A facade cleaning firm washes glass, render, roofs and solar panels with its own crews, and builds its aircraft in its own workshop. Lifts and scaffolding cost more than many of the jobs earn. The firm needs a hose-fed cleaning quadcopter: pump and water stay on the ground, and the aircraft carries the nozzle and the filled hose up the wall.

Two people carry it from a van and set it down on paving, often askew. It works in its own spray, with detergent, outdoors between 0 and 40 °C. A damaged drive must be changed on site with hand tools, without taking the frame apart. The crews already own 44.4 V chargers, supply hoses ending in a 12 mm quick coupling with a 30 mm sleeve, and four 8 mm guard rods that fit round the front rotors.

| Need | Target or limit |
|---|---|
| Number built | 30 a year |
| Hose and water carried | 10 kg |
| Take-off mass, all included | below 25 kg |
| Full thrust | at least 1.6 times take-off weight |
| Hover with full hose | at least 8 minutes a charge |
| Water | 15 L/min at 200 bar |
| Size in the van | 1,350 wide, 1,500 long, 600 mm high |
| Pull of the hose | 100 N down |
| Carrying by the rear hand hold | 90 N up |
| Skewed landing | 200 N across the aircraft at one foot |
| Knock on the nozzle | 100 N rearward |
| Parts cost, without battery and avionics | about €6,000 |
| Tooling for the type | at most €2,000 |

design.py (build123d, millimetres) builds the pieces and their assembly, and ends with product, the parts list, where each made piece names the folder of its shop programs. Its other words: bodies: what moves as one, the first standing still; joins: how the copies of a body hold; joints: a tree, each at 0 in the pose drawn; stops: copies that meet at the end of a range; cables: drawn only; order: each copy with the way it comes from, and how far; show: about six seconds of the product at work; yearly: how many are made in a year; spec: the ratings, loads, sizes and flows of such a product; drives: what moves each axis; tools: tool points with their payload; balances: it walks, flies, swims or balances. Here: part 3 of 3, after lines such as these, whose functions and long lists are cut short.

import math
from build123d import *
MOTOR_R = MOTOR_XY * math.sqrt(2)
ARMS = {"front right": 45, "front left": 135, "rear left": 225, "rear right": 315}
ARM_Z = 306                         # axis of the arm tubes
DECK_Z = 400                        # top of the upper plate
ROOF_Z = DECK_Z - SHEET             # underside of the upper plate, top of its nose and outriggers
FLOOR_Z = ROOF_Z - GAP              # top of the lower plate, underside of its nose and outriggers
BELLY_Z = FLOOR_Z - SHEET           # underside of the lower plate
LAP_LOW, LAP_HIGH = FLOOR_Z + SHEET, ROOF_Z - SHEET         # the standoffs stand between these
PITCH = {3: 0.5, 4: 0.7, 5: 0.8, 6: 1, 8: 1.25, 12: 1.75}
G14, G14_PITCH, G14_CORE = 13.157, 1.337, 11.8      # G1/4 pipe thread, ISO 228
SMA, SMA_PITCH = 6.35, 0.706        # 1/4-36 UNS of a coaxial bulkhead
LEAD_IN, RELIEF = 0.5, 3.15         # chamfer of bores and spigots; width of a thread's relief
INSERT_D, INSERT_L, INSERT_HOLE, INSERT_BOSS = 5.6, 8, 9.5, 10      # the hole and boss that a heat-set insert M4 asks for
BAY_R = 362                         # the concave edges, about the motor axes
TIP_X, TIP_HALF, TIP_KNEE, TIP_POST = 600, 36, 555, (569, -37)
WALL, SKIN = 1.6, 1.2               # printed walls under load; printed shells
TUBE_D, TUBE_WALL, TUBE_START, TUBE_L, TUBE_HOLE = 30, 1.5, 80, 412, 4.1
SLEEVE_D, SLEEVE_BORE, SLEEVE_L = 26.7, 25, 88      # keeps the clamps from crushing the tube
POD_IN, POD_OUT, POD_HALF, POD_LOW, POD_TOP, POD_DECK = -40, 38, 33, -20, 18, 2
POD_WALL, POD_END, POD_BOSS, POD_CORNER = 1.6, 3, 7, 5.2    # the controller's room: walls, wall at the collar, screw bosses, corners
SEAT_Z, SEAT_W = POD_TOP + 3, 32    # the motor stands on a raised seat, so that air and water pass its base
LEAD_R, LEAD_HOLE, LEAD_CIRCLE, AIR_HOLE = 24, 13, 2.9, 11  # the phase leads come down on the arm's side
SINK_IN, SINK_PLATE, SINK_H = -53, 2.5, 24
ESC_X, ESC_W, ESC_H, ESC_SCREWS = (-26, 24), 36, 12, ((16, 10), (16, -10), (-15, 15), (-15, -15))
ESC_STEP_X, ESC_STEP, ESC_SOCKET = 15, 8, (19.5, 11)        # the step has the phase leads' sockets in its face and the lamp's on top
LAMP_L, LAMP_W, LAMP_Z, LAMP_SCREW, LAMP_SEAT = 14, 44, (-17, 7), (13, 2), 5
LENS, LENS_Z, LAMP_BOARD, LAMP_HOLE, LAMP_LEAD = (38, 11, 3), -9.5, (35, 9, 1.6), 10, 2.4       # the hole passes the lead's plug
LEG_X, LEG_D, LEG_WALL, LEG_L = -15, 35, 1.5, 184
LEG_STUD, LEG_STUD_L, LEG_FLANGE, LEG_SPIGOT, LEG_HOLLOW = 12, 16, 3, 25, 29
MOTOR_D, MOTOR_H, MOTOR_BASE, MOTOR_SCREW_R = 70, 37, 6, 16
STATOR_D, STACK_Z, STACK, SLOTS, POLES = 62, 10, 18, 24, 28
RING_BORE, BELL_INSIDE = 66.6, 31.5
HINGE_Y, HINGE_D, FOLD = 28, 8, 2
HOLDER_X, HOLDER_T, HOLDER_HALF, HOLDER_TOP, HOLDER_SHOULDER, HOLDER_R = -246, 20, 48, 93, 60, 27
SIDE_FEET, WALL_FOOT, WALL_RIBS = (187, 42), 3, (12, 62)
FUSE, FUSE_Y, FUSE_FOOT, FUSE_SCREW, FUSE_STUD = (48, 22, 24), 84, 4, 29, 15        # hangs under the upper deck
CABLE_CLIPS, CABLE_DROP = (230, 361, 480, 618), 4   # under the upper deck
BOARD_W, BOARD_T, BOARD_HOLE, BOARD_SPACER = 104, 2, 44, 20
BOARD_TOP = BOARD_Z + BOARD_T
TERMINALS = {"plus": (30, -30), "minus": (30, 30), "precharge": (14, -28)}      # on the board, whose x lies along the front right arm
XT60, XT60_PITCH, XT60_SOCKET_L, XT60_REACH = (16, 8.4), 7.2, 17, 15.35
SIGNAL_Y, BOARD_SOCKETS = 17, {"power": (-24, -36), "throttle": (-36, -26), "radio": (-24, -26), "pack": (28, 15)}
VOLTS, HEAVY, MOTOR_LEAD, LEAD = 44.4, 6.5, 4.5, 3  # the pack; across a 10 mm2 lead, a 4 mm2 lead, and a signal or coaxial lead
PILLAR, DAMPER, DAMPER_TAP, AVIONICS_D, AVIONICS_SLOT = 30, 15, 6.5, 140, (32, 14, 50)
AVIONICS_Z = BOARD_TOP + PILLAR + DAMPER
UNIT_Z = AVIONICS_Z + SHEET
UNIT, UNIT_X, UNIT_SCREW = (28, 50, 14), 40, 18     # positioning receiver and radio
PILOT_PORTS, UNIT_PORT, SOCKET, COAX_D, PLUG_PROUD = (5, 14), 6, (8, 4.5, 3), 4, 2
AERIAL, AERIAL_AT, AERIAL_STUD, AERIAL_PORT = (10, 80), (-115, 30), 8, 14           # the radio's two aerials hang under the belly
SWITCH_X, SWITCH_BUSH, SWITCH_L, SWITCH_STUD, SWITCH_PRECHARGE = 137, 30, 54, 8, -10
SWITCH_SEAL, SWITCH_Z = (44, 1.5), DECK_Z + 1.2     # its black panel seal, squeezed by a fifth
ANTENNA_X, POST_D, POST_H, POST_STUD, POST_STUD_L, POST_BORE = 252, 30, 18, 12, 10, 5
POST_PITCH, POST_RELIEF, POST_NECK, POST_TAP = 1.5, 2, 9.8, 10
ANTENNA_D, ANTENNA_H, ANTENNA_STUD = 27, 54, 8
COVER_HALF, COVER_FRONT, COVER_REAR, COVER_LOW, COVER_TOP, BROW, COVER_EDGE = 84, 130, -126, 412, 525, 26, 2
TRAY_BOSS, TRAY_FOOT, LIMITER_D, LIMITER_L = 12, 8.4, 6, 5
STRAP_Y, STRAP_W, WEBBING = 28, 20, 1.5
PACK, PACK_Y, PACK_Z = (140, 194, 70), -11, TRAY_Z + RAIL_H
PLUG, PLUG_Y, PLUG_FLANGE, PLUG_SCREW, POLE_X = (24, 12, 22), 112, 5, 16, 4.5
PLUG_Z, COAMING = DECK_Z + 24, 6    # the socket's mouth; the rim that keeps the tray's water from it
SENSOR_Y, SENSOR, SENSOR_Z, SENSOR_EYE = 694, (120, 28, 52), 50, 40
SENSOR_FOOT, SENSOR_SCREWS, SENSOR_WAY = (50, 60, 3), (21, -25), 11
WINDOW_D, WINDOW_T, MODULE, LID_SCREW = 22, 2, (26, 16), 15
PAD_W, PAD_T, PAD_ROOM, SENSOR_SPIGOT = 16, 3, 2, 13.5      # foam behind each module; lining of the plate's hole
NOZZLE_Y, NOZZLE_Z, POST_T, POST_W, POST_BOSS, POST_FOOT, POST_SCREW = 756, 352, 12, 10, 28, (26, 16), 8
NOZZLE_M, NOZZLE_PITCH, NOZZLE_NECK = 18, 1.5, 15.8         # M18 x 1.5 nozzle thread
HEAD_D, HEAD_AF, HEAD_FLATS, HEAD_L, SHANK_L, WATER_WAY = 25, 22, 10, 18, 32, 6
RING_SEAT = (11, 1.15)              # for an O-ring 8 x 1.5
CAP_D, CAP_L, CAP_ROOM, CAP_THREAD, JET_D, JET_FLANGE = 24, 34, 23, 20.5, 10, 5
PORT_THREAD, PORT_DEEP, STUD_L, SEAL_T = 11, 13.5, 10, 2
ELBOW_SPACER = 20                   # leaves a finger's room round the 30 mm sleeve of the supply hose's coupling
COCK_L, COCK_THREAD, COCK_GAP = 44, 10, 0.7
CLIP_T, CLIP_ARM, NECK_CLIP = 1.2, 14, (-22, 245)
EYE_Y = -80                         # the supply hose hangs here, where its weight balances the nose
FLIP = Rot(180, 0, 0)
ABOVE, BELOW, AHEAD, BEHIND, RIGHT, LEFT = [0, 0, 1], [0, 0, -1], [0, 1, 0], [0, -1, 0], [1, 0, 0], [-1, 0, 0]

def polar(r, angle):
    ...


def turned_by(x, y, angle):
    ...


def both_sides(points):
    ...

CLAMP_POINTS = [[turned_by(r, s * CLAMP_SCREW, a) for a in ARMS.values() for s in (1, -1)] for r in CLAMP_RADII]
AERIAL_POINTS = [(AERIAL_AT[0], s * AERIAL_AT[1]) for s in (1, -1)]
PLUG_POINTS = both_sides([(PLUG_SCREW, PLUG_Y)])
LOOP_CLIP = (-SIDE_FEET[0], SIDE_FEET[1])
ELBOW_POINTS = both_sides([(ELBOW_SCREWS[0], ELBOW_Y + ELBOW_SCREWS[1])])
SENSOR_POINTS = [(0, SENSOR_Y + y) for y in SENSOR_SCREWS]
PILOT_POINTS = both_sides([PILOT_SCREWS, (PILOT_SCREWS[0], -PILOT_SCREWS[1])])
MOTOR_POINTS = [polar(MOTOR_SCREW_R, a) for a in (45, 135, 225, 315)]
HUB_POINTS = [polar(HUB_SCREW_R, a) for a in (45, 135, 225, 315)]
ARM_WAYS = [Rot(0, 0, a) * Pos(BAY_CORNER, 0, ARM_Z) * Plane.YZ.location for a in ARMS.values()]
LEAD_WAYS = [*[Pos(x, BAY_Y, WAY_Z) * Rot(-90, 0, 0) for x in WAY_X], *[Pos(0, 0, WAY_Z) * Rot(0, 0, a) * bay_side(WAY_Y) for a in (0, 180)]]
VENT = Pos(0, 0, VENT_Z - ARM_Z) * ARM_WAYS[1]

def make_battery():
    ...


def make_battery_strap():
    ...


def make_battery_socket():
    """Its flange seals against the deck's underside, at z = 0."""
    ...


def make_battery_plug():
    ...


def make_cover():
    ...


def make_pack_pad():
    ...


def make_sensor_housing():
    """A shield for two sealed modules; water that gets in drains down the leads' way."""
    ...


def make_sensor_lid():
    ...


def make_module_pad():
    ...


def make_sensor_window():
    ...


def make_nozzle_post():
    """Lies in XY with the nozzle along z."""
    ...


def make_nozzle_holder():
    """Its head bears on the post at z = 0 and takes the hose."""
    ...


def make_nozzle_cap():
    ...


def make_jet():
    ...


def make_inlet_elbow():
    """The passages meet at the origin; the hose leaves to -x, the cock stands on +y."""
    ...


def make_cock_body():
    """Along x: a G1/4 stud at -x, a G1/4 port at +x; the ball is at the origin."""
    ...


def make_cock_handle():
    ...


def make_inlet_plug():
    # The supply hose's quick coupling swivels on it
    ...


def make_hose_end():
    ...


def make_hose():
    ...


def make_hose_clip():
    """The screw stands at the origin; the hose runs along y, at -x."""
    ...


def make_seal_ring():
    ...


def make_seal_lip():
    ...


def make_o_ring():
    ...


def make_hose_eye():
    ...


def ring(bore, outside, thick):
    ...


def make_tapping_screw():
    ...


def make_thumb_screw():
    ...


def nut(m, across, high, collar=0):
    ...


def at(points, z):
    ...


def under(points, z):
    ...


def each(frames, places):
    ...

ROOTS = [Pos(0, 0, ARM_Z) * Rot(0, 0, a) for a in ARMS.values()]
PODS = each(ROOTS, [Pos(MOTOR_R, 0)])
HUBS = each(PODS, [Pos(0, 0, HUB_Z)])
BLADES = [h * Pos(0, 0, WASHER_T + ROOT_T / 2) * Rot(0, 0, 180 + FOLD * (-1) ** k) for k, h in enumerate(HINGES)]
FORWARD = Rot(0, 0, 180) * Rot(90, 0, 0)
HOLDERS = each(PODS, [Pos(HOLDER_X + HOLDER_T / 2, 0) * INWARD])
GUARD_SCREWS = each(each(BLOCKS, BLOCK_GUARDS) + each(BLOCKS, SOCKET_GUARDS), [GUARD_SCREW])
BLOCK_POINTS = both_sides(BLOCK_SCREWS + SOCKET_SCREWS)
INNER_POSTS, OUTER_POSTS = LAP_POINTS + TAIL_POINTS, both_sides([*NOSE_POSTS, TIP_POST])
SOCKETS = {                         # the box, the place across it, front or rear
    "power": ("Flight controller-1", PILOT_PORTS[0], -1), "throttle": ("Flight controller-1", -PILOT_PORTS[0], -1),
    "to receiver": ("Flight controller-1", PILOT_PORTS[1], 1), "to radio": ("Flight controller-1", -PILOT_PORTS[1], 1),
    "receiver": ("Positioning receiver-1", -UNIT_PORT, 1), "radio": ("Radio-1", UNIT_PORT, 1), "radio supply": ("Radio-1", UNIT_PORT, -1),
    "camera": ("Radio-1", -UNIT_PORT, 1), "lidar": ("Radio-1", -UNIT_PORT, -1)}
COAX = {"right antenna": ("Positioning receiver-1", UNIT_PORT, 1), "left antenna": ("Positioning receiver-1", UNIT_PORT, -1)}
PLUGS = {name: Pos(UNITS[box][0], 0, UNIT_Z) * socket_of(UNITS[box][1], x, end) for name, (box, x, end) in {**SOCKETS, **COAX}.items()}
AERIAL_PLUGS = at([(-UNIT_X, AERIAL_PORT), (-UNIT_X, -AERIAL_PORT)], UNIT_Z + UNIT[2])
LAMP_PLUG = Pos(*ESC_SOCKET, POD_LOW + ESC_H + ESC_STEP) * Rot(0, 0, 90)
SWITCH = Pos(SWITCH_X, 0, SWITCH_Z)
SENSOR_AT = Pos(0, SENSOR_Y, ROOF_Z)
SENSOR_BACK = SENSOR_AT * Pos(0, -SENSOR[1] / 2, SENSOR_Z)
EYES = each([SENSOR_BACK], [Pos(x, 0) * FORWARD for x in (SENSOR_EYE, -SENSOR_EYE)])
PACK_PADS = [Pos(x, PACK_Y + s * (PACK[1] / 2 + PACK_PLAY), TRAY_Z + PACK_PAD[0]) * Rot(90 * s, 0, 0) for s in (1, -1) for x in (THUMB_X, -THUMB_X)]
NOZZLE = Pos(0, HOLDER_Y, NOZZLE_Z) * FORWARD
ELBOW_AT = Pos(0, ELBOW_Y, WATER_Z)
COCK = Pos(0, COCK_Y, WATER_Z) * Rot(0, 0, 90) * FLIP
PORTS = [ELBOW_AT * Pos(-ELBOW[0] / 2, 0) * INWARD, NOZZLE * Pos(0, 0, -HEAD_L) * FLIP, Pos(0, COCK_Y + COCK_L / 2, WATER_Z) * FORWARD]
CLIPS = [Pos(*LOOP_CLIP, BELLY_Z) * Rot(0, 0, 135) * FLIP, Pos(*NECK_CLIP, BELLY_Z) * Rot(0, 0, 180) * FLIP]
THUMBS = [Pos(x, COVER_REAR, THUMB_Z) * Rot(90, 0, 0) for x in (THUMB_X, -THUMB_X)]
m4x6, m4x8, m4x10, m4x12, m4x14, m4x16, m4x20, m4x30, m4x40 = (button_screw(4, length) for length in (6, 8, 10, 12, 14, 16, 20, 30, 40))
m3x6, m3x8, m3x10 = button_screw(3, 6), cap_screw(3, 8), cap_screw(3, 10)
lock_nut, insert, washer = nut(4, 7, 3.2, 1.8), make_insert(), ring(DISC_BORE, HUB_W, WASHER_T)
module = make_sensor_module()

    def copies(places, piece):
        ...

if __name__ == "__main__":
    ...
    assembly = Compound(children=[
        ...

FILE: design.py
        *copies(at(CLAMP_POINTS[0], DECK_Z + LIMITER_L), m4x16),  # Tray screw
        *copies(each(THUMBS, [Pos(0, 0, -SKIN - 0.1)]), insert),  # Tray insert
        *copies(PACK_PADS, make_pack_pad()),  # Pack pad
        Pos(0, PACK_Y, PACK_Z) * make_battery(),  # Battery-1
        *copies(at([(0, STRAP_Y), (0, -STRAP_Y)], PACK_Z), make_battery_strap()),  # Battery strap
        Pos(0, PLUG_Y, ROOF_Z) * make_battery_socket(),  # Battery socket-1
        *copies(at(PLUG_POINTS, DECK_Z), m3x6),  # Socket screw
        Pos(0, PLUG_Y, PLUG_Z) * make_battery_plug(),  # Battery plug-1
        Pos() * make_cover(),  # Cover-1
        *copies(THUMBS, make_thumb_screw()),  # Thumb screw
        SENSOR_AT * make_sensor_housing(),  # Sensor housing-1
        SENSOR_BACK * Rot(90, 0, 0) * make_sensor_lid(),  # Sensor lid-1
        *copies(each([SENSOR_BACK * Rot(90, 0, 0)], at(both_sides([(LID_SCREW, 0)]), WALL)), make_tapping_screw()),  # Lid screw
        EYES[0] * Pos(0, 0, PAD_ROOM) * module,  # Camera-1
        EYES[1] * Pos(0, 0, PAD_ROOM) * module,  # Lidar-1
        *copies(EYES, make_module_pad()),  # Module pad
        *copies(each(EYES, [Pos(0, 0, SENSOR[1] - WINDOW_T)]), make_sensor_window()),  # Sensor window
        *copies(at(SENSOR_POINTS, ROOF_Z + SENSOR_FOOT[2]), m4x12),  # Sensor screw
        *copies(under(SENSOR_POINTS, LAP_HIGH), lock_nut),  # Sensor nut
        Pos(0, NOZZLE_Y, NOZZLE_Z) * FORWARD * make_nozzle_post(),  # Nozzle post-1
        NOZZLE * make_nozzle_holder(),  # Nozzle holder-1
        NOZZLE * Pos(0, 0, SHANK_L - RING_SEAT[1] / 2) * make_o_ring(),  # Jet seal-1
        NOZZLE * Pos(0, 0, SHANK_L) * make_jet(),  # Jet-1
        NOZZLE * Pos(0, 0, SHANK_L + JET_FLANGE - CAP_ROOM) * make_nozzle_cap(),  # Nozzle cap-1
        ELBOW_AT * make_inlet_elbow(),  # Inlet elbow-1
        *copies(at(ELBOW_POINTS, BELLY_Z - ELBOW_SPACER), ring(4.3, 8, ELBOW_SPACER)),  # Elbow spacer
        *copies(at(ELBOW_POINTS, LAP_LOW), m4x30),  # Elbow screw
        COCK * make_cock_body(),  # Water cock-1
        COCK * make_cock_handle(),  # Cock handle-1
        PORTS[2] * Pos(0, 0, SEAL_T) * make_inlet_plug(),  # Inlet plug-1
        *copies(PORTS, make_seal_ring()),  # Port seal ring
        *copies(PORTS, make_seal_lip()),  # Port seal lip
        *copies(each(PORTS[:2], [Pos(0, 0, SEAL_T)]), make_hose_end()),  # Hose end
        Pos() * make_hose(),  # Hose-1
        *copies(CLIPS, make_hose_clip()),  # Hose clip
        Pos(*LOOP_CLIP, FLOOR_Z + WALL_FOOT) * m4x14,  # Loop clip screw-1
        Pos(*NECK_CLIP, LAP_LOW) * m4x12,  # Neck clip screw-1
        *copies(under([LOOP_CLIP, NECK_CLIP], BELLY_Z - 2 * CLIP_T), lock_nut),  # Clip nut
        Pos(0, EYE_Y, BELLY_Z) * FLIP * make_hose_eye(),  # Hose eye-1
        Pos(0, EYE_Y, FLOOR_Z) * ring(6.4, 18, 1.6),  # Eye washer-1
        Pos(0, EYE_Y, FLOOR_Z + 1.6) * nut(6, 10, 5.2, 1.8),  # Eye nut-1
    ])


# ---- Names of copies
def named(piece, count, first=1):
    return [f"{piece}-{k}" for k in range(first, first + count)]

def of_arm(arm, *pieces):
    """The copies on one arm; a piece is its name, or (name, so many an arm)."""
    pairs = [(p, 1) if isinstance(p, str) else p for p in pieces]
    return [copy for name, count in pairs for copy in named(name, count, arm * count + 1)]


def inserts(end, numbers):
    return [f"{end} insert-{k}" for k in numbers]


def blade_name(k):
    return f"{('Anticlockwise', 'Clockwise')[k // 2 % 2]} blade-{k // 4 * 2 + k % 2 + 1}"


def point(frame, *local):
    return [round(v, 3) for v in (frame * Pos(*local)).position]


def way(frame, *local):
    return [round(v, 5) for v in (frame * Pos(*local)).position - frame.position]


# ---- Pieces
def made(folder, material, finish, **more):
    return {"folder": folder, "material": material, "finish": finish, **more}


def bought(name, material, finish, grams, **more):
    return {"bought": name, "material": material, "finish": finish, "grams": grams, **more}


def standard(name):
    return {"bought": name, "finish": "stainless steel"}


def thread(d, start, end, male=False, pitch=None):
    return {"male": male, "d": d, "pitch": pitch or PITCH[d], "from": list(start), "to": list(end)}


def upright(d, z0, z1, points=((0, 0),), **more):
    return [thread(d, (x, y, z0), (x, y, z1), **more) for x, y in points]


PLATE, ALLOY, NYLON = ("aluminium 7075-T6", "black anodised"), ("aluminium 6061-T6", "black anodised"), ("PA12", "#2e2f33 plastic")
CARBON = ("carbon composite", "#2b2b2a plastic")
MOTOR = "brushless outrunner motor 6218, 150 KV, 48 V, 70 A, varnished coils, sealed bearings"
BLADE = "carbon folding propeller blade 27 x 10, 8 mm hinge, "
SWITCH_NAME = "rotary battery main switch 60 V 250 A, off - precharge - on, IP67, with panel seal"
COCK_NAME = "stainless mini ball valve G1/4, male to female, 250 bar"
HOSE_NAME = "high-pressure hose assembly DN6, 2 x G1/4 male swivel ends, 1300 mm, 400 bar"
SEAL_NAME = "bonded seal G 1/4, 13.74 x 20.57 x 2.03, nitrile, 400 bar"
DAMPER_NAME = "silicone gel damper 15 x 15 M4, 1 N/mm, stud 6 mm and tapped hole"
G14_STUD = upright(G14, 0, -STUD_L, male=True, pitch=G14_PITCH)
UNIT_THREADS = upright(3, 0, 5, [(0, UNIT_SCREW), (0, -UNIT_SCREW)])
# Every screw that has neither a lock nut nor a locking patch is set with medium threadlocker.
PIECES = {
    **{name: made(name.lower().replace(" ", "_"), *PLATE) for name in (
        "Lower plate", "Lower nose", "Lower outrigger", "Upper plate", "Upper nose", "Upper outrigger", "Tail doubler", "Root cheek")},
    **{name: made(name.lower().replace(" ", "_"), *NYLON) for name in (
        "End block", "Nose socket", "Tail grip", "Bay wall", "Lamp housing", "Leg bush", "Battery tray", "Cover", "Sensor housing", "Sensor lid")},
    **{name: made(name.lower().replace(" ", "_"), *ALLOY) for name in (
        "Clamp saddle", "Clamp cap", "Root sleeve", "Motor mount", "Hub", "Hub strap", "Inlet elbow")},
    "Avionics deck": made("avionics_deck", "phenolic laminate", "#2b2b2a plastic"),  # insulates, and carries only 120 g
    "Heat sink": made("heat_sink", *ALLOY, threads=upright(LEG_STUD, -SINK_H, 0, [(LEG_X, 0)])),
    "Leg plug": made("leg_plug", *ALLOY, threads=upright(LEG_STUD, RELIEF, LEG_STUD_L, male=True)),
    "Nozzle post": made("nozzle_post", *ALLOY, threads=upright(NOZZLE_M, -POST_T / 2, POST_T / 2, pitch=NOZZLE_PITCH)),
    "Standoff": made("standoff", "aluminium 6061-T6", "aluminium"),
    "Hinge bush": made("hinge_bush", "stainless steel 303", "blackened steel"),
    "Nozzle holder": made("nozzle_holder", "brass C360", "brass", threads=upright(NOZZLE_M, RELIEF, SHANK_L, male=True, pitch=NOZZLE_PITCH)),
    "Nozzle cap": made("nozzle_cap", "brass C360", "brass", threads=upright(NOZZLE_M, 0, CAP_THREAD, pitch=NOZZLE_PITCH)),
    "Antenna post": made("antenna_post", "acetal (POM)", "#1c1d21 plastic", threads=upright(POST_STUD, -POST_RELIEF, -POST_STUD_L, male=True, pitch=POST_PITCH)),
    "Blade holder": made("blade_holder", "foam", "#343438 foam"),  # firm closed-cell EVA, 150 kg/m3, 35 Shore A (1 MPa or more)
    **{name: made(name.lower().replace(" ", "_"), "foam", "black foam") for name in ("Tray gasket", "Bay gasket")},  # closed-cell EPDM, self-adhesive
    "Lamp lens": made("lamp_lens", "acrylic", "clear"),
    "Lamp board": made("lamp_board", "FR4", "white"),
    "Power board": made("power_board", "FR4", "green"),
    **{name: standard("ISO7380 M4x10") for name in ("Deck screw", "Belly screw", "Splice screw")},
    **{name: standard("ISO7380 M4x12") for name in ("Wall screw", "Fuse screw", "Sensor screw", "Neck clip screw")},
    **{name: standard("ISO7380 M4x8") for name in ("Lock screw", "Spacer screw")},
    **{name: standard("ISO7380 M3x6") for name in ("Cheek screw", "Saddle screw", "Socket screw", "Avionics screw")},
    **{name: standard("ISO4762 M3x8") for name in ("Sink screw", "Controller screw", "Hub screw")},
    **{name: standard("ISO10511 M4") for name in ("Splice nut", "Wall nut", "Fuse nut", "Sensor nut", "Clip nut")},
    **{name: bought("heat-set threaded insert M4 x 8, 6.3 over the knurl, for a 5.6 hole", "brass", "brass", 1.1, threads=upright(4, 0, -INSERT_L))
       for name in ("Upper insert", "Lower insert", "Guard insert", "Tray insert")},
    **{name: bought("thrust washer 8 x 18 x 1, of a bearing plastic that doesn't swell", "acetal (POM)", "black plastic", 0.3)
       for name in ("Lower blade washer", "Upper blade washer")},
    **{name: bought("disc spring DIN 2093 C 16 x 8.2 x 0.4, stainless", "stainless spring steel 301", "stainless steel", 0.47, flexible=True)
       for name in ("Lower disc spring", "Upper disc spring")},
    "Damper screw": standard("ISO7380 M4x6"),
    "Loop clip screw": standard("ISO7380 M4x14"),
    "Tray screw": standard("ISO7380 M4x16"),
    "Root screw": standard("ISO7380 M4x20"),
    "Elbow screw": standard("ISO7380 M4x30"),
    "Clamp screw": standard("ISO7380 M4x40"),
    "Blade screw": standard("ISO7380 M5x30"),
    "Pinch screw": standard("ISO4762 M4x20"),  # tightened in turn to 2 N m
    "Motor screw": standard("ISO4762 M4x10"),
    "Lamp screw": standard("ISO4762 M3x10"),
    "Lid screw": standard("TAPPING 2.9x9.5"),
    "Eye nut": standard("ISO7040 M6"),
    "Eye washer": bought("large washer ISO7093 M6, 18 x 1.6, A2", "stainless steel 304", "stainless steel", 2.8),
    "Hose eye": bought("eye bolt M6, 75 kg, stainless A2", "stainless steel 304", "stainless steel", 45, threads=upright(6, -13, 0, male=True)),
    "Guard screw": bought("set screw M4 x 8 with nylon tip and locking patch, A2", "stainless steel 304", "stainless steel", 0.45,
                          threads=upright(4, 8, 1, male=True)),
    "Arm tube": bought("roll-wrapped carbon tube 30 x 27, cut to 412 and drilled", *CARBON, 86),
    "Leg tube": bought("roll-wrapped carbon tube 35 x 32, cut to 184", *CARBON, 45),
    "Shin": bought("roll-wrapped carbon tube 25 x 23, cut to 102", *CARBON, 12),
    "Elbow spacer": bought("aluminium round spacer M4 x 20, plain, outside 8", "aluminium", "aluminium", 1.9),
    "Thumb screw": bought("knurled thumb screw M4 x 8, with collar and locking patch, head 16 x 9.5", "stainless steel 303", "stainless steel", 8.4,
                          threads=upright(4, 0, -8, male=True)),
    "Post nut": bought("nylon gland nut M12 x 1.5, hexagon 17", "PA6", "black plastic", 0.8, threads=upright(POST_STUD, 0, 5, pitch=POST_PITCH)),
    "Board spacer": bought("hexagon standoff M4 x 20, female-female, 7 across flats, aluminium", "aluminium", "aluminium", 1.8,
                           threads=upright(4, 0, BOARD_SPACER / 2) + upright(4, BOARD_SPACER, BOARD_SPACER / 2)),
    "Pillar": bought("male-female hexagon standoff M4 x 30 + 8, 7 across flats, aluminium", "aluminium", "aluminium", 3.4,
                     threads=upright(4, -1.05, -8, male=True) + upright(4, PILLAR, PILLAR - 8)),
    "Damper stud": bought(DAMPER_NAME, "zinc steel", "zinc steel", 2.5, threads=upright(4, 0, -6, male=True)),
    "Damper rubber": bought(DAMPER_NAME, "silicone rubber", "blue rubber", 2),
    "Damper nut": bought(DAMPER_NAME, "zinc steel", "zinc steel", 2.3, threads=upright(4, DAMPER, DAMPER - DAMPER_TAP)),
    "Tray sleeve": bought("knurled compression limiter for M4, 6 x 4.3 x 5", "aluminium", "aluminium", 0.2),
    "Cable clip": bought("self-adhesive nylon cable clip 13 x 13", "PA6", "black plastic", 0.4),
    "Module pad": bought("self-adhesive EPDM foam pad 16 x 16 x 3", "foam", "black foam", 0.1),
    "Pack pad": bought("self-adhesive EPDM foam pad 16 x 16 x 5", "foam", "black foam", 0.2),
    "Arm grommet": bought("push-in rubber grommet, 36 mm hole, for a 30 mm tube, 1.2 mm panel", "rubber EPDM", "black rubber", 3.2, flexible=True),
    "Lead grommet": bought("split rubber grommet, 10 mm hole, for a 3 mm lead, 1.2 mm panel, IP65", "rubber EPDM", "black rubber", 0.8, flexible=True),
    "Vent": bought("snap-in membrane vent for a 6.4 mm hole, IP67", "PA6", "#1478c8 plastic", 0.2),
    "Foot": bought("rubber tube foot for 25 mm tube, base 42", "rubber EPDM", "black rubber", 18),
    "Motor base": bought(MOTOR, "aluminium 7075", "black anodised", 45, threads=upright(4, 0, MOTOR_BASE, MOTOR_POINTS)),
    "Motor stator": bought(MOTOR, "electrical steel", "grey steel", 130),
    "Motor winding": bought(MOTOR, "copper", "copper", 70),
    "Motor bell": bought(MOTOR, "aluminium and steel", "black anodised", 80, threads=upright(3, MOTOR_H, BELL_INSIDE, HUB_POINTS)),
    "Motor magnets": bought(MOTOR, "neodymium", "nickel", 42),
    "Motor shaft": bought(MOTOR, "stainless steel 420", "stainless steel", 20),
    "Motor bearing outer ring": bought(MOTOR, "stainless steel 420", "stainless steel", 6),
    "Motor bearing inner ring": bought(MOTOR, "stainless steel 420", "stainless steel", 3),
    "Speed controller": bought("potted brushless speed controller 12S 80 A, with 100 V transistors and capacitors, IP67", "aluminium and potting resin", "dark grey plastic", 75,
                               threads=upright(3, 0, 6.5, ESC_SCREWS)),
    "Anticlockwise blade": bought(BLADE + "CCW", "carbon composite", "#3c3d41 plastic", 48),
    "Clockwise blade": bought(BLADE + "CW", "carbon composite", "#3c3d41 plastic", 48),
    "Motor socket": bought("XT60PW board socket, 60 A", "PA6", "yellow plastic", 4),
    "Motor plug": bought("XT60 cable plug, 60 A", "PA6", "yellow plastic", 4),
    **{name: bought("latching signal plug, 1.25 pitch", "PA6", "white plastic", 0.3) for name in ("Signal plug", "Lamp plug")},
    **{name: bought("MMCX coaxial plug, on its lead", "brass", "gold", 0.4) for name in ("Antenna plug", "Aerial plug")},
    "Aerial": bought("2.4 GHz dipole aerial 12 x 80 on a sealed 1/4-36 bulkhead stud, with coaxial lead, IP67", "ASA", "#1c1d21 plastic", 9,
                     threads=upright(SMA, 0, AERIAL_STUD, male=True, pitch=SMA_PITCH)),
    "Aerial nut": bought("bulkhead nut 1/4-36, hexagon 8", "brass", "nickel", 0.4, threads=upright(SMA, 0, 2, pitch=SMA_PITCH)),
    "Main fuse": bought("MIDI fuse 150 A 58 V in a covered bolt-down holder", "PA6-GF30", "black plastic", 34),
    "Lead bush": bought("rubber sealing bush for a 13 mm hole, three 4.5 mm leads", "rubber EPDM", "black rubber", 0.6, flexible=True),
    "Flight controller": bought("flight controller with inertial sensors and barometer, 5 V 3 W, IP54", "aluminium", "orange plastic", 60, threads=upright(3, 0, 5, PILOT_POINTS)),
    "Positioning receiver": bought("dual-antenna RTK GNSS receiver, 5 V 1 W, IP54", "aluminium", "grey anodised", 28, threads=UNIT_THREADS),
    "Radio": bought("2.4 GHz control and video radio with two aerial sockets, 12 V 3 W, IP54", "ABS", "dark grey plastic", 30, threads=UNIT_THREADS),
    "Main switch": bought(SWITCH_NAME, "PA6-GF30", "#e01b22 plastic", 78, threads=upright(SWITCH_BUSH, 0, -14, male=True, pitch=1.5)),
    "Switch knob": bought(SWITCH_NAME, "PA6", "white plastic", 6),
    "Switch seal": bought(SWITCH_NAME, "rubber EPDM", "black rubber", 1.4),
    "Switch nut": bought("nylon lock nut M30 x 1.5, hexagon 36", "PA6", "black plastic", 3, threads=upright(SWITCH_BUSH, 0, 5, pitch=1.5)),
    "Antenna": bought("helical GNSS antenna 27 x 54, M8 stud", "ASA", "#1c1d21 plastic", 22, threads=upright(ANTENNA_STUD, 0, -8, male=True)),
    "Battery": bought("lithium battery pack 12S 44.4 V 14 Ah, with BMS protection, current shunt and thermistors", "lithium cells", "blue plastic", 3700),
    "Battery strap": bought("battery strap 20 x 500 with buckle", "fabric", "black fabric", 10, flexible=True),
    "Battery socket": bought("sealed battery socket with signal pins, 150 A, 300 A peak, IP67, flange with seal and brass threads", "PA6", "black plastic", 21,
                             threads=upright(3, 0, -PLUG_FLANGE, both_sides([(PLUG_SCREW, 0)]))),
    "Battery plug": bought("sealed battery plug with signal pins, 150 A, 300 A peak, IP67", "PA6", "black plastic", 16),
    "Camera": bought("full HD camera module 26 x 26, 12 V 1.5 W, IP67", "ABS", "black plastic", 16),
    "Lidar": bought("lidar distance module 26 x 26, 12 V 1 W, IP67", "ABS", "black plastic", 14),
    "Sensor window": bought("coated glass window 22 x 2", "glass", "clear", 1.9),
    "Jet": bought("flat-jet nozzle tip 25 degrees, size 05, 250 bar", "stainless steel 316", "stainless steel", 12),
    "Jet seal": {"bought": "ORING 8x1.5", "material": "rubber EPDM"},
    "Water cock": bought(COCK_NAME, "stainless steel 316", "stainless steel", 75, threads=[
        thread(G14, (-COCK_L / 2, 0, 0), (STUD_L - COCK_L / 2, 0, 0), True, G14_PITCH), thread(G14, (COCK_L / 2, 0, 0), (COCK_L / 2 - COCK_THREAD, 0, 0), False, G14_PITCH)]),
    "Cock handle": bought(COCK_NAME, "stainless steel 316", "black plastic", 9),
    "Inlet plug": bought("quick-coupling plug 12 mm, G1/4 male, 250 bar", "stainless steel 316", "stainless steel", 32, threads=G14_STUD),
    "Port seal ring": bought(SEAL_NAME, "stainless steel 316", "stainless steel", 2),
    "Port seal lip": bought(SEAL_NAME, "rubber NBR", "black rubber", 0.15),
    "Hose end": bought(HOSE_NAME, "stainless steel 316", "stainless steel", 34, threads=G14_STUD),
    "Hose": bought(HOSE_NAME, "rubber with aramid braid", "#1478c8 plastic", 95, flexible=True),
    "Hose clip": bought("nylon P-clip 11 mm, 10 wide, M4, black", "PA6", "black plastic", 0.9, flexible=True),
}

# ---- Bodies and joints
MOTOR_FIXED = ("Motor base", "Motor stator", "Motor winding", ("Motor bearing outer ring", 2))
MOTOR_TURNING = ("Motor bell", "Motor magnets", "Motor shaft", ("Motor bearing inner ring", 2))
HINGE_PIECES = ("Lower blade washer", "Upper blade washer", "Lower disc spring", "Upper disc spring", "Hinge bush", "Blade screw")
HUB_PIECES = ("Hub", ("Hub screw", 4), "Hub strap", *[(piece, 2) for piece in HINGE_PIECES])
ROTORS = [f"{arm} rotor" for arm in ARMS]
HOLDER_JOINTS = [f"{arm} holder" for arm in ARMS]
BLADE_JOINTS = [f"{arm} blade {side}" for arm in ARMS for side in "ab"]
STRAIGHT, HOLDER_TRAVEL = 90 + FOLD, 83
HOLDER_END = BAY_R + HOLDER_X - HOLDER_T / 2        # at the decks' edge
STOWED = [{f"{name}.slide": HOLDER_TRAVEL, f"{name}.turn": 180} for name in HOLDER_JOINTS]
BODIES = {
    "frame": ["Lower plate-1"],
    **{name: of_arm(i, *MOTOR_TURNING, *HUB_PIECES) for i, name in enumerate(ROTORS)},
    **{name: [blade_name(k)] for k, name in enumerate(BLADE_JOINTS)},
    **{name: of_arm(i, "Blade holder") for i, name in enumerate(HOLDER_JOINTS)},
    "main switch": ["Switch knob-1"],
    "water cock": ["Cock handle-1"],
}
JOINTS = [
    *[{"name": name, "type": "turn-slide", "on": "frame", "moves": name, "at": point(HOLDERS[i], 0, 0, 0), "axis": way(HOLDERS[i], 0, 0, 1),
       "range": {"slide": [0, HOLDER_END], "turn": [0, 180]}, "after": {f"{name}.slide": HOLDER_TRAVEL},
       "holds_by": of_arm(i, "Blade holder", "Arm tube")} for i, name in enumerate(HOLDER_JOINTS)],
    *[{"name": name, "type": "hinge", "on": "frame", "moves": name, "at": point(HUBS[i], 0, 0, 0), "axis": [0, 0, (-1) ** i],
       "after": {**STOWED[i], **{blade: STRAIGHT for blade in BLADE_JOINTS[2 * i:2 * i + 2]}}} for i, name in enumerate(ROTORS)],
    *[{"name": name, "type": "hinge", "on": ROTORS[k // 2], "moves": name, "at": point(BLADES[k], 0, 0, 0), "axis": [0, 0, -(-1) ** k],
       "range": [0, 2 * STRAIGHT], "after": STOWED[k // 2], "holds_by": [f"Upper blade washer-{k + 1}", blade_name(k)]} for k, name in enumerate(BLADE_JOINTS)],
    {"name": "main switch", "type": "hinge", "on": "frame", "moves": "main switch", "at": point(SWITCH, 0, 0, 0), "axis": [0, 0, -1], "range": [0, 90],
     "holds_by": ["Main switch-1", "Switch knob-1"]},
    {"name": "water cock", "type": "hinge", "on": "frame", "moves": "water cock", "at": point(COCK, 0, 0, 0), "axis": [0, 0, 1], "range": [0, 90],
     "holds_by": ["Water cock-1", "Cock handle-1"]},
]
BLOCK_INSERTS = {"End block-1": (1, 3), "End block-2": (2, 4), "Nose socket-1": (5, 7, 9), "Nose socket-2": (6, 8, 10)}
JOINS = [
    *[[*of_arm(i, a, b), how] for i in range(4) for a, b, how in (
        ("Root sleeve", "Arm tube", "glue"), ("Motor mount", "Arm tube", "clamp"), ("Leg plug", "Leg tube", "glue"), ("Leg bush", "Leg tube", "glue"),
        ("Shin", "Leg bush", "glue"), ("Foot", "Shin", "press"), ("Lamp board", "Lamp housing", "glue"), ("Lamp lens", "Lamp housing", "glue"),
        ("Motor plug", "Motor socket", "press"), ("Lamp plug", "Speed controller", "press"), ("Lead bush", "Motor mount", "press"))],
    # The laps are etched, primed and bonded with epoxy; the bay's wall is bedded in sealant
    *[[piece, "Lower plate-1", "glue"] for piece in ("Lower nose-1", "Tail doubler-1", "Bay wall-1")],
    *[[piece, "Upper plate-1", "glue"] for piece in ("Upper nose-1", "Tail doubler-2", "Tail grip-1", "Tray gasket-1")],
    *[[piece, "Bay wall-1", "snap"] for piece in (*named("Arm grommet", 4), *named("Lead grommet", 4), "Vent-1")],
    *[[f"Clamp cap-{k + 1}", f"Arm tube-{k // 2 + 1}", "clamp"] for k in range(8)],
    # Signal plugs latch and coaxial plugs click into their sockets
    *[[f"{plug}-{k + 1}", box, "press"] for plug, sockets in (("Signal plug", SOCKETS), ("Antenna plug", COAX)) for k, (box, _, _) in enumerate(sockets.values())],
    *[[plug, "Radio-1", "press"] for plug in named("Aerial plug", 2)],
    *[[socket, "Power board-1", "solder"] for socket in named("Motor socket", 4)],
    # Inserts and sleeves are knurled, and are melted into the nylon with a hot tip
    *[[insert, block, "press"] for block, numbers in BLOCK_INSERTS.items() for insert in inserts("Upper", numbers) + inserts("Lower", numbers)],
    *[[insert, block, "press"] for k, block in enumerate(BLOCK_INSERTS) for insert in of_arm(k, ("Guard insert", 2))],
    *[[copy, "Battery tray-1", "press"] for copy in named("Tray insert", 2) + named("Tray sleeve", 8)],
    *[[pad, "Battery tray-1", "glue"] for pad in named("Pack pad", 4)],
    *[[window, "Sensor housing-1", "glue"] for window in named("Sensor window", 2)],
    *[[pad, "Sensor lid-1", "glue"] for pad in named("Module pad", 2)],
    *[[clip, "Upper nose-1", "glue"] for clip in named("Cable clip", len(CABLE_CLIPS))],
    # The straps are drawn tight through their buckles
    *[[strap, held, "tie"] for strap in named("Battery strap", 2) for held in ("Battery-1", "Battery tray-1")],
    *[[clip, "Hose-1", "clamp"] for clip in named("Hose clip", 2)],
    ["Bay gasket-1", "Bay wall-1", "glue"], ["Battery plug-1", "Battery socket-1", "press"],
    ["Water cock-1", "Inlet elbow-1", "glue"],  # screwed in with anaerobic thread sealant, which lets its handle be set downward
]


# ---- Wiring
# Rails:
#   44.4 V  battery, sealed plug, 150 A fuse, main switch, 250 A terminals on the power board; 10 mm2 silicone leads with ring lugs.
#           Hover takes 37 A empty and 81 A with the full hose, full thrust 220 A for seconds. The main switch cuts all four drives.
#           Its first detent charges the bus through 4.7 ohm on the board (11 A, 0.1 s), the second closes the main contact.
#           A surge diode holds the bus under 83 V; all behind it bears 100 V.
#   5 V     converter and fuse of its own on the power board, 1 A: flight controller and positioning receiver.
#   12 V    converter and fuse of its own, 1 A: radio, camera and lidar.
#   12 V    a third converter and fuse, 1 A, with a resettable fuse for each arm: the four lamps, and nothing else.
# Loads and inputs:
#   each motor (70 A peak)   its 80 A speed controller in the pod, three 4 mm2 phase leads with bullet plugs; no brake, and no encoder (sensorless).
#   each speed controller    4 mm2 pair (55 A peak) from an XT60 on the power board, and a four-core lead (throttle, ground, lamp), both inside the arm.
#   each lamp                two cores of that lead, passed on by the speed controller to the lamp's plug.
#   flight controller        power lead (5 V, pack data, voltage) and throttle lead to the power board; serial leads to receiver and radio.
#   battery's shunt          data lead from the plug's signal pins to the power board.
#   antennas                 one coaxial lead each to the positioning receiver.
#   aerials                  one coaxial lead each from under the belly to the radio.
#   camera and lidar         one lead each under the upper deck to the radio, which passes on 12 V and the wall distance.
# The bay is sealed by its wall, gaskets and grommets, and by sealant under the screws in its floor and roof; it breathes through a membrane.
# Lugs, bullet plugs and the board's signal plugs are left undrawn, and their leads end at the terminals
TWIST_START, TWIST_R, TWIST_PITCH, TWIST_TURNS = 208, 9, 70, 3.5        # 70 of slack in each arm, to lower the heat sink or draw the arm out


def cable(d, finish, *stations, frame=Pos()):
    return {"d": d, "finish": finish, "through": [["frame", point(frame, *p), way(frame, *v)] for p, v in stations]}


def twist(start):
    """A lead's loose turns in the tube, from that angle."""
    angles = range(0, round(360 * TWIST_TURNS) + 1, 90)
    return [((TWIST_START + TWIST_PITCH * a / 360, *polar(TWIST_R, start + a)), (1, *polar(2 * math.pi * TWIST_R / TWIST_PITCH, start + a + 90)))
            for a in angles]


def arm_wiring(root, pod):
    edge, pair_z, sleeve_end = BOARD_W / 2, BOARD_TOP + XT60[1] / 2 - ARM_Z, TUBE_START + SLEEVE_L
    phase_z, phase_bend = POD_LOW + ESC_H + ESC_STEP / 2, 3 * MOTOR_LEAD + 1

    def into_pod(y):
        return [((MOTOR_R + POD_IN, y, -7.5), (1, 0, -0.3)), ((MOTOR_R + ESC_X[0], 1.1 * y, -11), (1, 0, -0.1))]

    def phase(u, v):
        x = u - LEAD_R
        return [((ESC_STEP_X, 4 * v, phase_z), LEFT), ((x + phase_bend + 3, 3 * v, phase_z), (-1, -0.15 * v, 0)),
                ((x, v, phase_z + phase_bend + 1), ABOVE), ((x, v, SEAT_Z + STACK_Z - 3), ABOVE)]

    return [
        *[cable(MOTOR_LEAD, colour, *[((r, s * XT60_PITCH / 2, pair_z), RIGHT) for r in (edge + 8, sleeve_end)], *twist(90 - 90 * s), *into_pod(-5 * s),
                frame=root) for s, colour in ((1, "red rubber"), (-1, "black rubber"))],
        cable(LEAD, "grey rubber", ((edge, SIGNAL_Y, BOARD_TOP + 2.2 - ARM_Z), RIGHT), ((TUBE_START + 4, 7, 5), RIGHT), ((sleeve_end, 4, 6), RIGHT),
              *twist(90), *into_pod(0), frame=root),
        *[cable(MOTOR_LEAD, "black rubber", *phase(*polar(LEAD_CIRCLE, angle)), frame=pod) for angle in (0, 120, 240)],
        cable(LAMP_LEAD, "grey rubber", (point(LAMP_PLUG, 0, 0, PLUG_PROUD), ABOVE), ((22.5, 3, 10.5), (0.4, -1, 0)), ((26.5, -4, 1.5), (0.1, 0, -1)),
              ((POD_OUT - POD_WALL, 0, LENS_Z), RIGHT), ((POD_OUT + LAMP_SEAT, 0, LENS_Z), RIGHT), frame=pod),
    ]


def battery_wiring():
    plug_top, socket_z, pack_face = PLUG_Z + PLUG[2], ROOF_Z - PLUG_FLANGE, PACK_Y + PACK[1] / 2
    stud_z, terminal_z, fuse_z = SWITCH_Z - SWITCH_L + 3, BOARD_TOP + 12, ROOF_Z - FUSE[2]
    plus, minus, precharge = (turned_by(*TERMINALS[pole], 45) for pole in ("plus", "minus", "precharge"))
    return [
        *[cable(HEAVY, colour, ((x, pack_face, plug_top + PLUG_Y - pack_face), AHEAD), ((x, PLUG_Y, plug_top), BELOW))
          for x, colour in ((-POLE_X, "red rubber"), (POLE_X, "black rubber"))],
        cable(HEAVY, "red rubber", ((-POLE_X, PLUG_Y, socket_z), BELOW), ((-3, 123, 355), BELOW), ((-9, 103, 334), (-0.3, -1, 0)),
              ((-FUSE_STUD, FUSE_Y - 1, 355), ABOVE), ((-FUSE_STUD, FUSE_Y, fuse_z), ABOVE)),
        cable(HEAVY, "red rubber", ((FUSE_STUD, FUSE_Y, fuse_z), BELOW), ((FUSE_STUD, FUSE_Y, 356), BELOW), ((35, 67, 330), (1, -0.9, 0)),
              ((80, 24, 332), (1, -0.7, 0.2)), ((SWITCH_X - 3, SWITCH_STUD, stud_z), RIGHT)),
        cable(HEAVY, "red rubber", ((SWITCH_X - 3, -SWITCH_STUD, stud_z), LEFT), ((84, -19, 322), (-1, 0, -0.5)), ((plus[0] + 5, plus[1] - 5, terminal_z), (-1, 0.8, 0))),
        cable(HEAVY, "black rubber", ((POLE_X, PLUG_Y, socket_z), BELOW), ((10, PLUG_Y, 350), BELOW), ((16, 86, 316), (0, -1, -0.3)),
              ((minus[0] + 5, minus[1] + 5, terminal_z), (-0.8, -1, 0))),
        cable(LEAD, "red rubber", ((SWITCH_X + SWITCH_PRECHARGE - 2, 0, stud_z + 3), LEFT), ((95, -4, 346), (-1, -0.4, -0.3)), ((55, -22, 330), (-1, 0, -0.3)),
              ((*precharge, BOARD_TOP + 5), BELOW)),
        cable(LEAD, "grey rubber", ((-PLUG[0] / 2 + 2, PLUG_Y, socket_z), BELOW), ((-26, 108, 355), (-0.3, -0.3, -1)), ((-24, 72, 326), (0.2, -1, 0)),
              ((-8, 38, 326), (1, -0.8, -0.2)), on_board("pack")),
    ]


def on_board(socket):
    return (*turned_by(*BOARD_SOCKETS[socket], 45), BOARD_TOP + 4.5), BELOW


def leaving(socket):
    return point(PLUGS[socket], 0, 0, PLUG_PROUD), way(PLUGS[socket], 0, 0, 1)


def entering(socket):
    return leaving(socket)[0], way(PLUGS[socket], 0, 0, -1)


def avionics_wiring():
    slot_y, z = -AVIONICS_SLOT[2], UNIT_Z + UNIT[2] / 2 + 1
    return [
        *[cable(LEAD, "grey rubber", leaving(name), ((x, slot_y - 4, UNIT_Z), BELOW), ((x, slot_y - 4, AVIONICS_Z - 2), BELOW), on_board(name))
          for x, name in ((5, "power"), (-5, "throttle"))],
        *[cable(LEAD, "grey rubber", leaving(f"to {name}"), ((s * 24, 56, z + 1), (s, 0, 0)), ((s * 34, 44, z), BEHIND), entering(name))
          for s, name in ((1, "receiver"), (-1, "radio"))],
        cable(LEAD, "grey rubber", leaving("radio supply"), ((-26, -45, z + 3), (1, -1, 0)), ((-12, slot_y, UNIT_Z), BELOW), ((-12, slot_y, AVIONICS_Z - 2), BELOW),
              on_board("radio")),
        cable(LEAD, "black rubber", *antenna_lead(1), ((110, 26, 382), (-1, 0, -0.1)), ((74, 31, 370), (-1, 0.4, -0.7)), ((57, 39, z + 1), (-1, 0, -0.2)),
              entering("right antenna")),
        cable(LEAD, "black rubber", *antenna_lead(-1), ((-60, -30, 386), RIGHT), ((28, -52, 372), (1, -0.1, -0.4)), entering("left antenna")),
        *[cable(LEAD, "black rubber", (point(plug, 0, 0, PLUG_PROUD), ABOVE), ((-UNIT_X - 14, y / 2, z + 21), LEFT), ((x, y, 330), BELOW),
                ((x, y, BELLY_Z + AERIAL_STUD), BELOW)) for plug, (x, y) in zip(AERIAL_PLUGS, AERIAL_POINTS)],
        cable(LEAD, "black rubber", *nose_lead(1), ((-30, FUSE_Y, 382), (0, -1, -0.2)), ((-40, 50, 360), (-0.5, -1, -0.4)), entering("camera")),
        cable(LEAD, "black rubber", *nose_lead(-1), ((-36, FUSE_Y, 382), (0, -1, -0.1)), ((-62, 30, z + 3), (-0.2, -1, -0.1)), ((-68, -27, z), BEHIND),
              ((-57, -38, z), RIGHT), entering("lidar")),
    ]


def through_grommet(k):
    return [(point(LEAD_WAYS[k], 0, 0, z), way(LEAD_WAYS[k], 0, 0, -1)) for z in (5, -5)]


def antenna_lead(s):
    """Down the post, and under the upper deck to its grommet in the bay's side."""
    x = s * ANTENNA_X
    return [((x, 0, DECK_Z + POST_H), BELOW), ((x, 0, DECK_Z - POST_STUD_L - 1), BELOW), ((x - s * 14, s * 8, 374), (-s, 0.6 * s, 0)),
            *through_grommet(2 if s > 0 else 3)]


def nose_lead(s):
    """From a module down the sensor's neck, and in clips between the standoffs to its grommet in the bay's front."""
    x, z, low = s * 1.7, ROOF_Z + SENSOR_Z - 8, LAP_HIGH - CABLE_DROP
    return [((s * (SENSOR_EYE - MODULE[0] / 2), SENSOR_Y, z), (-s, 0, 0)), ((s * 13, SENSOR_Y, z), (-s, 0, 0)), ((x, SENSOR_Y, z - 12), BELOW),
            ((x, SENSOR_Y, ROOF_Z - 3.5), BELOW), *[((x, y, 380), BEHIND) for y in (SENSOR_Y - 14, SENSOR_Y - 32)],
            *[((x, y, low), BEHIND) for y in (CABLE_CLIPS[-1] + 6, CABLE_CLIPS[0] - 6)], *through_grommet(0 if s > 0 else 1)]


CABLES = [*[lead for root, pod in zip(ROOTS, PODS) for lead in arm_wiring(root, pod)], *battery_wiring(), *avionics_wiring()]


# ---- Order of assembly
def put(copies, source=None, travel=30, **more):
    step = {"put": [copies] if isinstance(copies, str) else copies, **more}
    return {**step, "from": source, "travel": travel} if source else step


def group(name, *steps):
    return {"group": name, "steps": list(steps)}


def arm_steps(i):
    """Built aside, and slid in through its grommet and its slack clamps."""
    def copies(*pieces):
        return of_arm(i, *pieces)

    out, inward, side = way(PODS[i], 1, 0, 0), way(PODS[i], -1, 0, 0), way(PODS[i], 0, -1, 0)
    return [
        group(f"leg {i + 1}", put(copies("Leg tube")), put(copies("Leg plug"), ABOVE), put(copies("Leg bush"), BELOW, 45), put(copies("Shin"), BELOW, 45),
              put(copies("Foot"), BELOW)),
        group(f"cooler {i + 1}", put(copies("Heat sink")), put(copies("Speed controller"), ABOVE), put(copies(("Controller screw", 4)), BELOW),
              put(copies("Lamp plug"), ABOVE, 10)),
        group(f"arm {i + 1}", put(copies("Motor mount")), put(copies("Lead bush"), BELOW, 45), put(copies(*MOTOR_FIXED, *MOTOR_TURNING), ABOVE),
              put(copies(("Motor screw", 4)), BELOW, 50), put(copies("Lamp housing"), out), put(copies(("Lamp screw", 2)), out), put(copies("Lamp board"), out),
              put(copies("Lamp lens"), out), put(copies("Arm tube"), inward, 60), put(copies("Root sleeve"), inward, 95), put(copies("Lock screw"), side),
              put(copies(("Pinch screw", 2)), ABOVE), put(f"@cooler {i + 1}", BELOW), put(copies(("Sink screw", 4)), BELOW), put(f"@leg {i + 1}", BELOW)),
        put(f"@arm {i + 1}", out, 100), put(copies("Root screw"), BELOW), put(copies("Motor plug"), out, 10),
    ]


def clamp_steps(i):
    """The saddles are screwed down first; the caps come as a box with their cheeks."""
    saddles = [step for k in (2 * i + 1, 2 * i + 2) for step in (put(f"Clamp saddle-{k}", ABOVE), put(f"Saddle screw-{k}", BELOW))]
    left, right = (way(ROOTS[i], 0, s, 0) for s in (1, -1))
    return [
        *saddles,
        group(f"caps {i + 1}", put(f"Root cheek-{2 * i + 1}"), put(of_arm(i, ("Clamp cap", 2)), right), put(named("Cheek screw", 4, 8 * i + 1), left),
              put(f"Root cheek-{2 * i + 2}", right), put(named("Cheek screw", 4, 8 * i + 5), right)),
        put(f"@caps {i + 1}", ABOVE, 95), put(named("Clamp screw", 2, 2 * i + 1) + named("Clamp screw", 2, 2 * i + 9), BELOW, 50),
    ]


def fitted(piece, *steps):
    """A piece that takes its inserts, pads or grommets aside, and then comes in from above."""
    name = piece.lower().replace("-", " ")
    return [group(name, put(piece), *steps), put(f"@{name}", ABOVE)]


def block_steps(k, block, posts):
    guards = [step for n in (2 * k, 2 * k + 1) for piece in ("Guard insert", "Guard screw") for step in [put(f"{piece}-{n + 1}", way(GUARD_SCREWS[n], 0, 0, 1))]]
    numbers = BLOCK_INSERTS[block]
    return [*fitted(block, put(inserts("Upper", numbers), ABOVE), put(inserts("Lower", numbers), BELOW), *guards),
            put([f"Belly screw-{posts + n}" for n in numbers], BELOW)]

def assembly_order():
    """In service the decks stay on: boards, lugs and plugs are reached through the hatch, and an arm slides out of its slackened clamps."""
    posts, blocks = len(INNER_POSTS + OUTER_POSTS), len(BLOCK_POINTS)
    wall_ways = {**{f"Arm grommet-{k + 1}": place for k, place in enumerate(ARM_WAYS)}, **{f"Lead grommet-{k + 1}": place for k, place in enumerate(LEAD_WAYS)},
                 "Vent-1": VENT}
    return [
        put("Lower plate-1"), put(["Lower nose-1", "Tail doubler-1", *named("Lower outrigger", 2)], ABOVE),
        put(named("Splice screw", 4), ABOVE), put(named("Splice nut", 4), BELOW),
        # One hand holds each post by its flats, on its spigot, while the other drives the screw
        *[step for k in range(1, posts + 1) for step in (put(f"Standoff-{k}", ABOVE), put(f"Belly screw-{k}", BELOW))],
        *[step for k, block in enumerate(BLOCK_INSERTS) for step in block_steps(k, block, posts)],
        put("Nozzle post-1", ABOVE), put(named("Belly screw", 2, posts + blocks + 1), BELOW),
        put("Hose eye-1", BELOW), put("Eye washer-1", ABOVE), put("Eye nut-1", ABOVE), put(named("Aerial", 2), BELOW), put(named("Aerial nut", 2), ABOVE),
        put("Nozzle holder-1", BEHIND, 45), put("Jet seal-1", AHEAD), put("Jet-1", AHEAD), put("Nozzle cap-1", AHEAD, 40),
        group("inlet", put("Inlet elbow-1"), put(["Water cock-1", "Cock handle-1"], AHEAD), put(["Port seal ring-3", "Port seal lip-3"], AHEAD),
              put("Inlet plug-1", AHEAD)),
        put(named("Elbow screw", 2), ABOVE, 35), put(named("Elbow spacer", 2), BELOW), put("@inlet", BELOW),
        put(["Port seal ring-1", "Port seal lip-1"], LEFT), put(["Port seal ring-2", "Port seal lip-2"], BEHIND),
        # The hose comes crimped to its two swivel ends, and is screwed in with them
        put("Hose end-1", LEFT), put("Hose end-2", BEHIND), put("Hose-1", in_place="threaded"), put(named("Hose clip", 2), in_place="opened"),
        *fitted("Bay wall-1", *[put(piece, way(place, 0, 0, 1), 10) for piece, place in wall_ways.items()], put("Bay gasket-1", ABOVE)),
        put(named("Wall screw", 3) + ["Loop clip screw-1", "Neck clip screw-1"], ABOVE), put(named("Wall nut", 3) + named("Clip nut", 2), BELOW, 12),
        *[step for k in range(1, 5) for step in (put(f"Board spacer-{k}", ABOVE), put(f"Spacer screw-{k}", BELOW))],
        group("board", put("Power board-1"), put(named("Motor socket", 4), ABOVE)), put("@board", ABOVE, 110), put(named("Pillar", 4), ABOVE),
        *[step for i in range(4) for step in clamp_steps(i)],
        *[step for i in range(4) for step in arm_steps(i)],
        group("lid", put("Sensor lid-1"), put(named("Module pad", 2), AHEAD)),
        group("sensor", put("Sensor housing-1"), put(named("Sensor window", 2), AHEAD), put(["Camera-1", "Lidar-1"], BEHIND, 50), put("@lid", BEHIND),
              put(named("Lid screw", 2), BEHIND)),
        # Socket, fuse and switch are wired to each other on the bench, under the deck
        group("deck", put("Upper plate-1"), put(["Upper nose-1", "Tail doubler-2"], BELOW), put("Tail grip-1", BEHIND, 135),
              put("@sensor", ABOVE), put(named("Sensor screw", 2), ABOVE), put(named("Sensor nut", 2), BELOW), put(named("Cable clip", len(CABLE_CLIPS)), BELOW),
              put(["Battery socket-1", "Main fuse-1"], BELOW), put(named("Socket screw", 2), ABOVE), put(named("Fuse screw", 2), BELOW), put(named("Fuse nut", 2), ABOVE),
              put(["Main switch-1", "Switch knob-1", "Switch seal-1"], ABOVE, 60), put("Switch nut-1", BELOW, 60),
              put(named("Antenna post", 2), ABOVE), put(named("Post nut", 2), BELOW), put(named("Antenna", 2), ABOVE), put("Tray gasket-1", ABOVE)),
        put(named("Upper outrigger", 2), ABOVE), put("@deck", ABOVE, 60), put(named("Deck screw", posts + blocks + 9), ABOVE),
        # The deck's three free leads are bolted to the board through the open hatch; dampers, avionics and plugs follow that way
        *[put([f"Damper {part}-{k}" for part in ("stud", "rubber", "nut")], ABOVE, 80) for k in range(1, 5)],
        group("avionics", put("Avionics deck-1"), put(["Flight controller-1", "Positioning receiver-1", "Radio-1"], ABOVE), put(named("Avionics screw", 8), BELOW)),
        put("@avionics", ABOVE, 60), put(named("Damper screw", 4), ABOVE, 60),
        *[put([f"Signal plug-{k + 1}" for k, (_, _, end) in enumerate(SOCKETS.values()) if end == source[1]], source, 10) for source in (AHEAD, BEHIND)],
        put("Antenna plug-1", AHEAD, 10), put("Antenna plug-2", BEHIND, 10), put(named("Aerial plug", 2), ABOVE, 10),
        *fitted("Battery tray-1", put(named("Tray insert", 2), BEHIND), put(named("Tray sleeve", 8), ABOVE), put(named("Pack pad", 2), BEHIND),
                put(named("Pack pad", 2, 3), AHEAD)),
        put(named("Tray screw", 8), ABOVE),
        # The straps lie open under the rails' bridges before the pack comes, and are buckled over it
        put("Battery-1", ABOVE, 50), put(named("Battery strap", 2), in_place="tied"), put("Battery plug-1", ABOVE),
        put("Cover-1", ABOVE, 100), put(named("Thumb screw", 2), BEHIND),
        put(named("Hub", 4), ABOVE), put(named("Hub screw", 16), ABOVE), put(named("Lower blade washer", 8), ABOVE),
        put([blade_name(k) for k in range(8)], ABOVE), put(named("Upper blade washer", 8), ABOVE), put(named("Hub strap", 4), ABOVE),
        *[put(named(piece, 8), ABOVE, 35) for piece in HINGE_PIECES[2:]],
        *[put(f"Blade holder-{i + 1}", path=[way(HOLDERS[i], 0, 0, HOLDER_TRAVEL), [0, 0, 2 * HOLDER_R]]) for i in range(4)],
    ]


product = {
    "name": "Facade cleaning drone",
    "yearly": 30,
    "pieces": PIECES,
    "bodies": BODIES,
    "joins": JOINS,
    "joints": JOINTS,
    "stops": [{"joint": name, "at": end, "between": [blade_name(k), f"Hub-{k // 2 + 1}"]} for k, name in enumerate(BLADE_JOINTS) for end in (0, 2 * STRAIGHT)],
    # Direct drives: 0.064 N m per A gives 2.5 N m at 40 A and 4.4 N m at 70 A; 5000 rpm.
    # Each rotor lifts 112 N at 3.5 N m; hover with the full hose asks 61 N and 1.9 N m of it.
    "drives": [{"joint": name, "by": of_arm(i, "Motor stator", "Motor magnets"), "rated": 2.5, "peak": 4.4, "speed": 30000, "brake": False}
               for i, name in enumerate(ROTORS)],
    "tools": [{"on": "Hose eye-1", "at": [0, EYE_Y, BELLY_Z - 28], "payload_kg": 10}],
    "balances": True,
    "cables": CABLES,
    "order": assembly_order(),
    "show": [
        {"move": {f"{name}.slide": HOLDER_TRAVEL for name in HOLDER_JOINTS}, "seconds": 0.5},
        {"move": {f"{name}.turn": 180 for name in HOLDER_JOINTS}, "seconds": 0.5},
        {"move": {name: STRAIGHT for name in BLADE_JOINTS}, "seconds": 1.2},
        {"move": {"main switch": 45}, "seconds": 0.2},
        {"light": True, "seconds": 0.3},
        {"move": {"main switch": 90}, "seconds": 0.2},
        {"move": {name: 2160 for name in ROTORS}, "seconds": 3.5, "steady": True},
    ],
    "spec": {
        "grams": 14700,
        "size": [2 * TIP_X, 1330, COVER_TOP],
        "volts": VOLTS,
        "loads": [{"on": "Tail grip-1", "newtons": 90, "way": ABOVE}, {"on": "Foot-1", "newtons": 200, "way": RIGHT},
                  {"on": "Hose eye-1", "newtons": 100, "way": BELOW}, {"on": "Nozzle cap-1", "newtons": 100, "way": BEHIND},
                  {"on": "Hub-1", "newtons": 112, "way": ABOVE}, {"in": "Nozzle holder-1", "bar": 200}],
        "flows": [{"of": "water", "bar": 200, "in": point(PORTS[2], 0, 0, 26), "out": point(NOZZLE, 0, 0, SHANK_L + 4),
                   "open": {"water cock": 0}, "shut": {"water cock": 90}, "bore": 4}],
    },
}
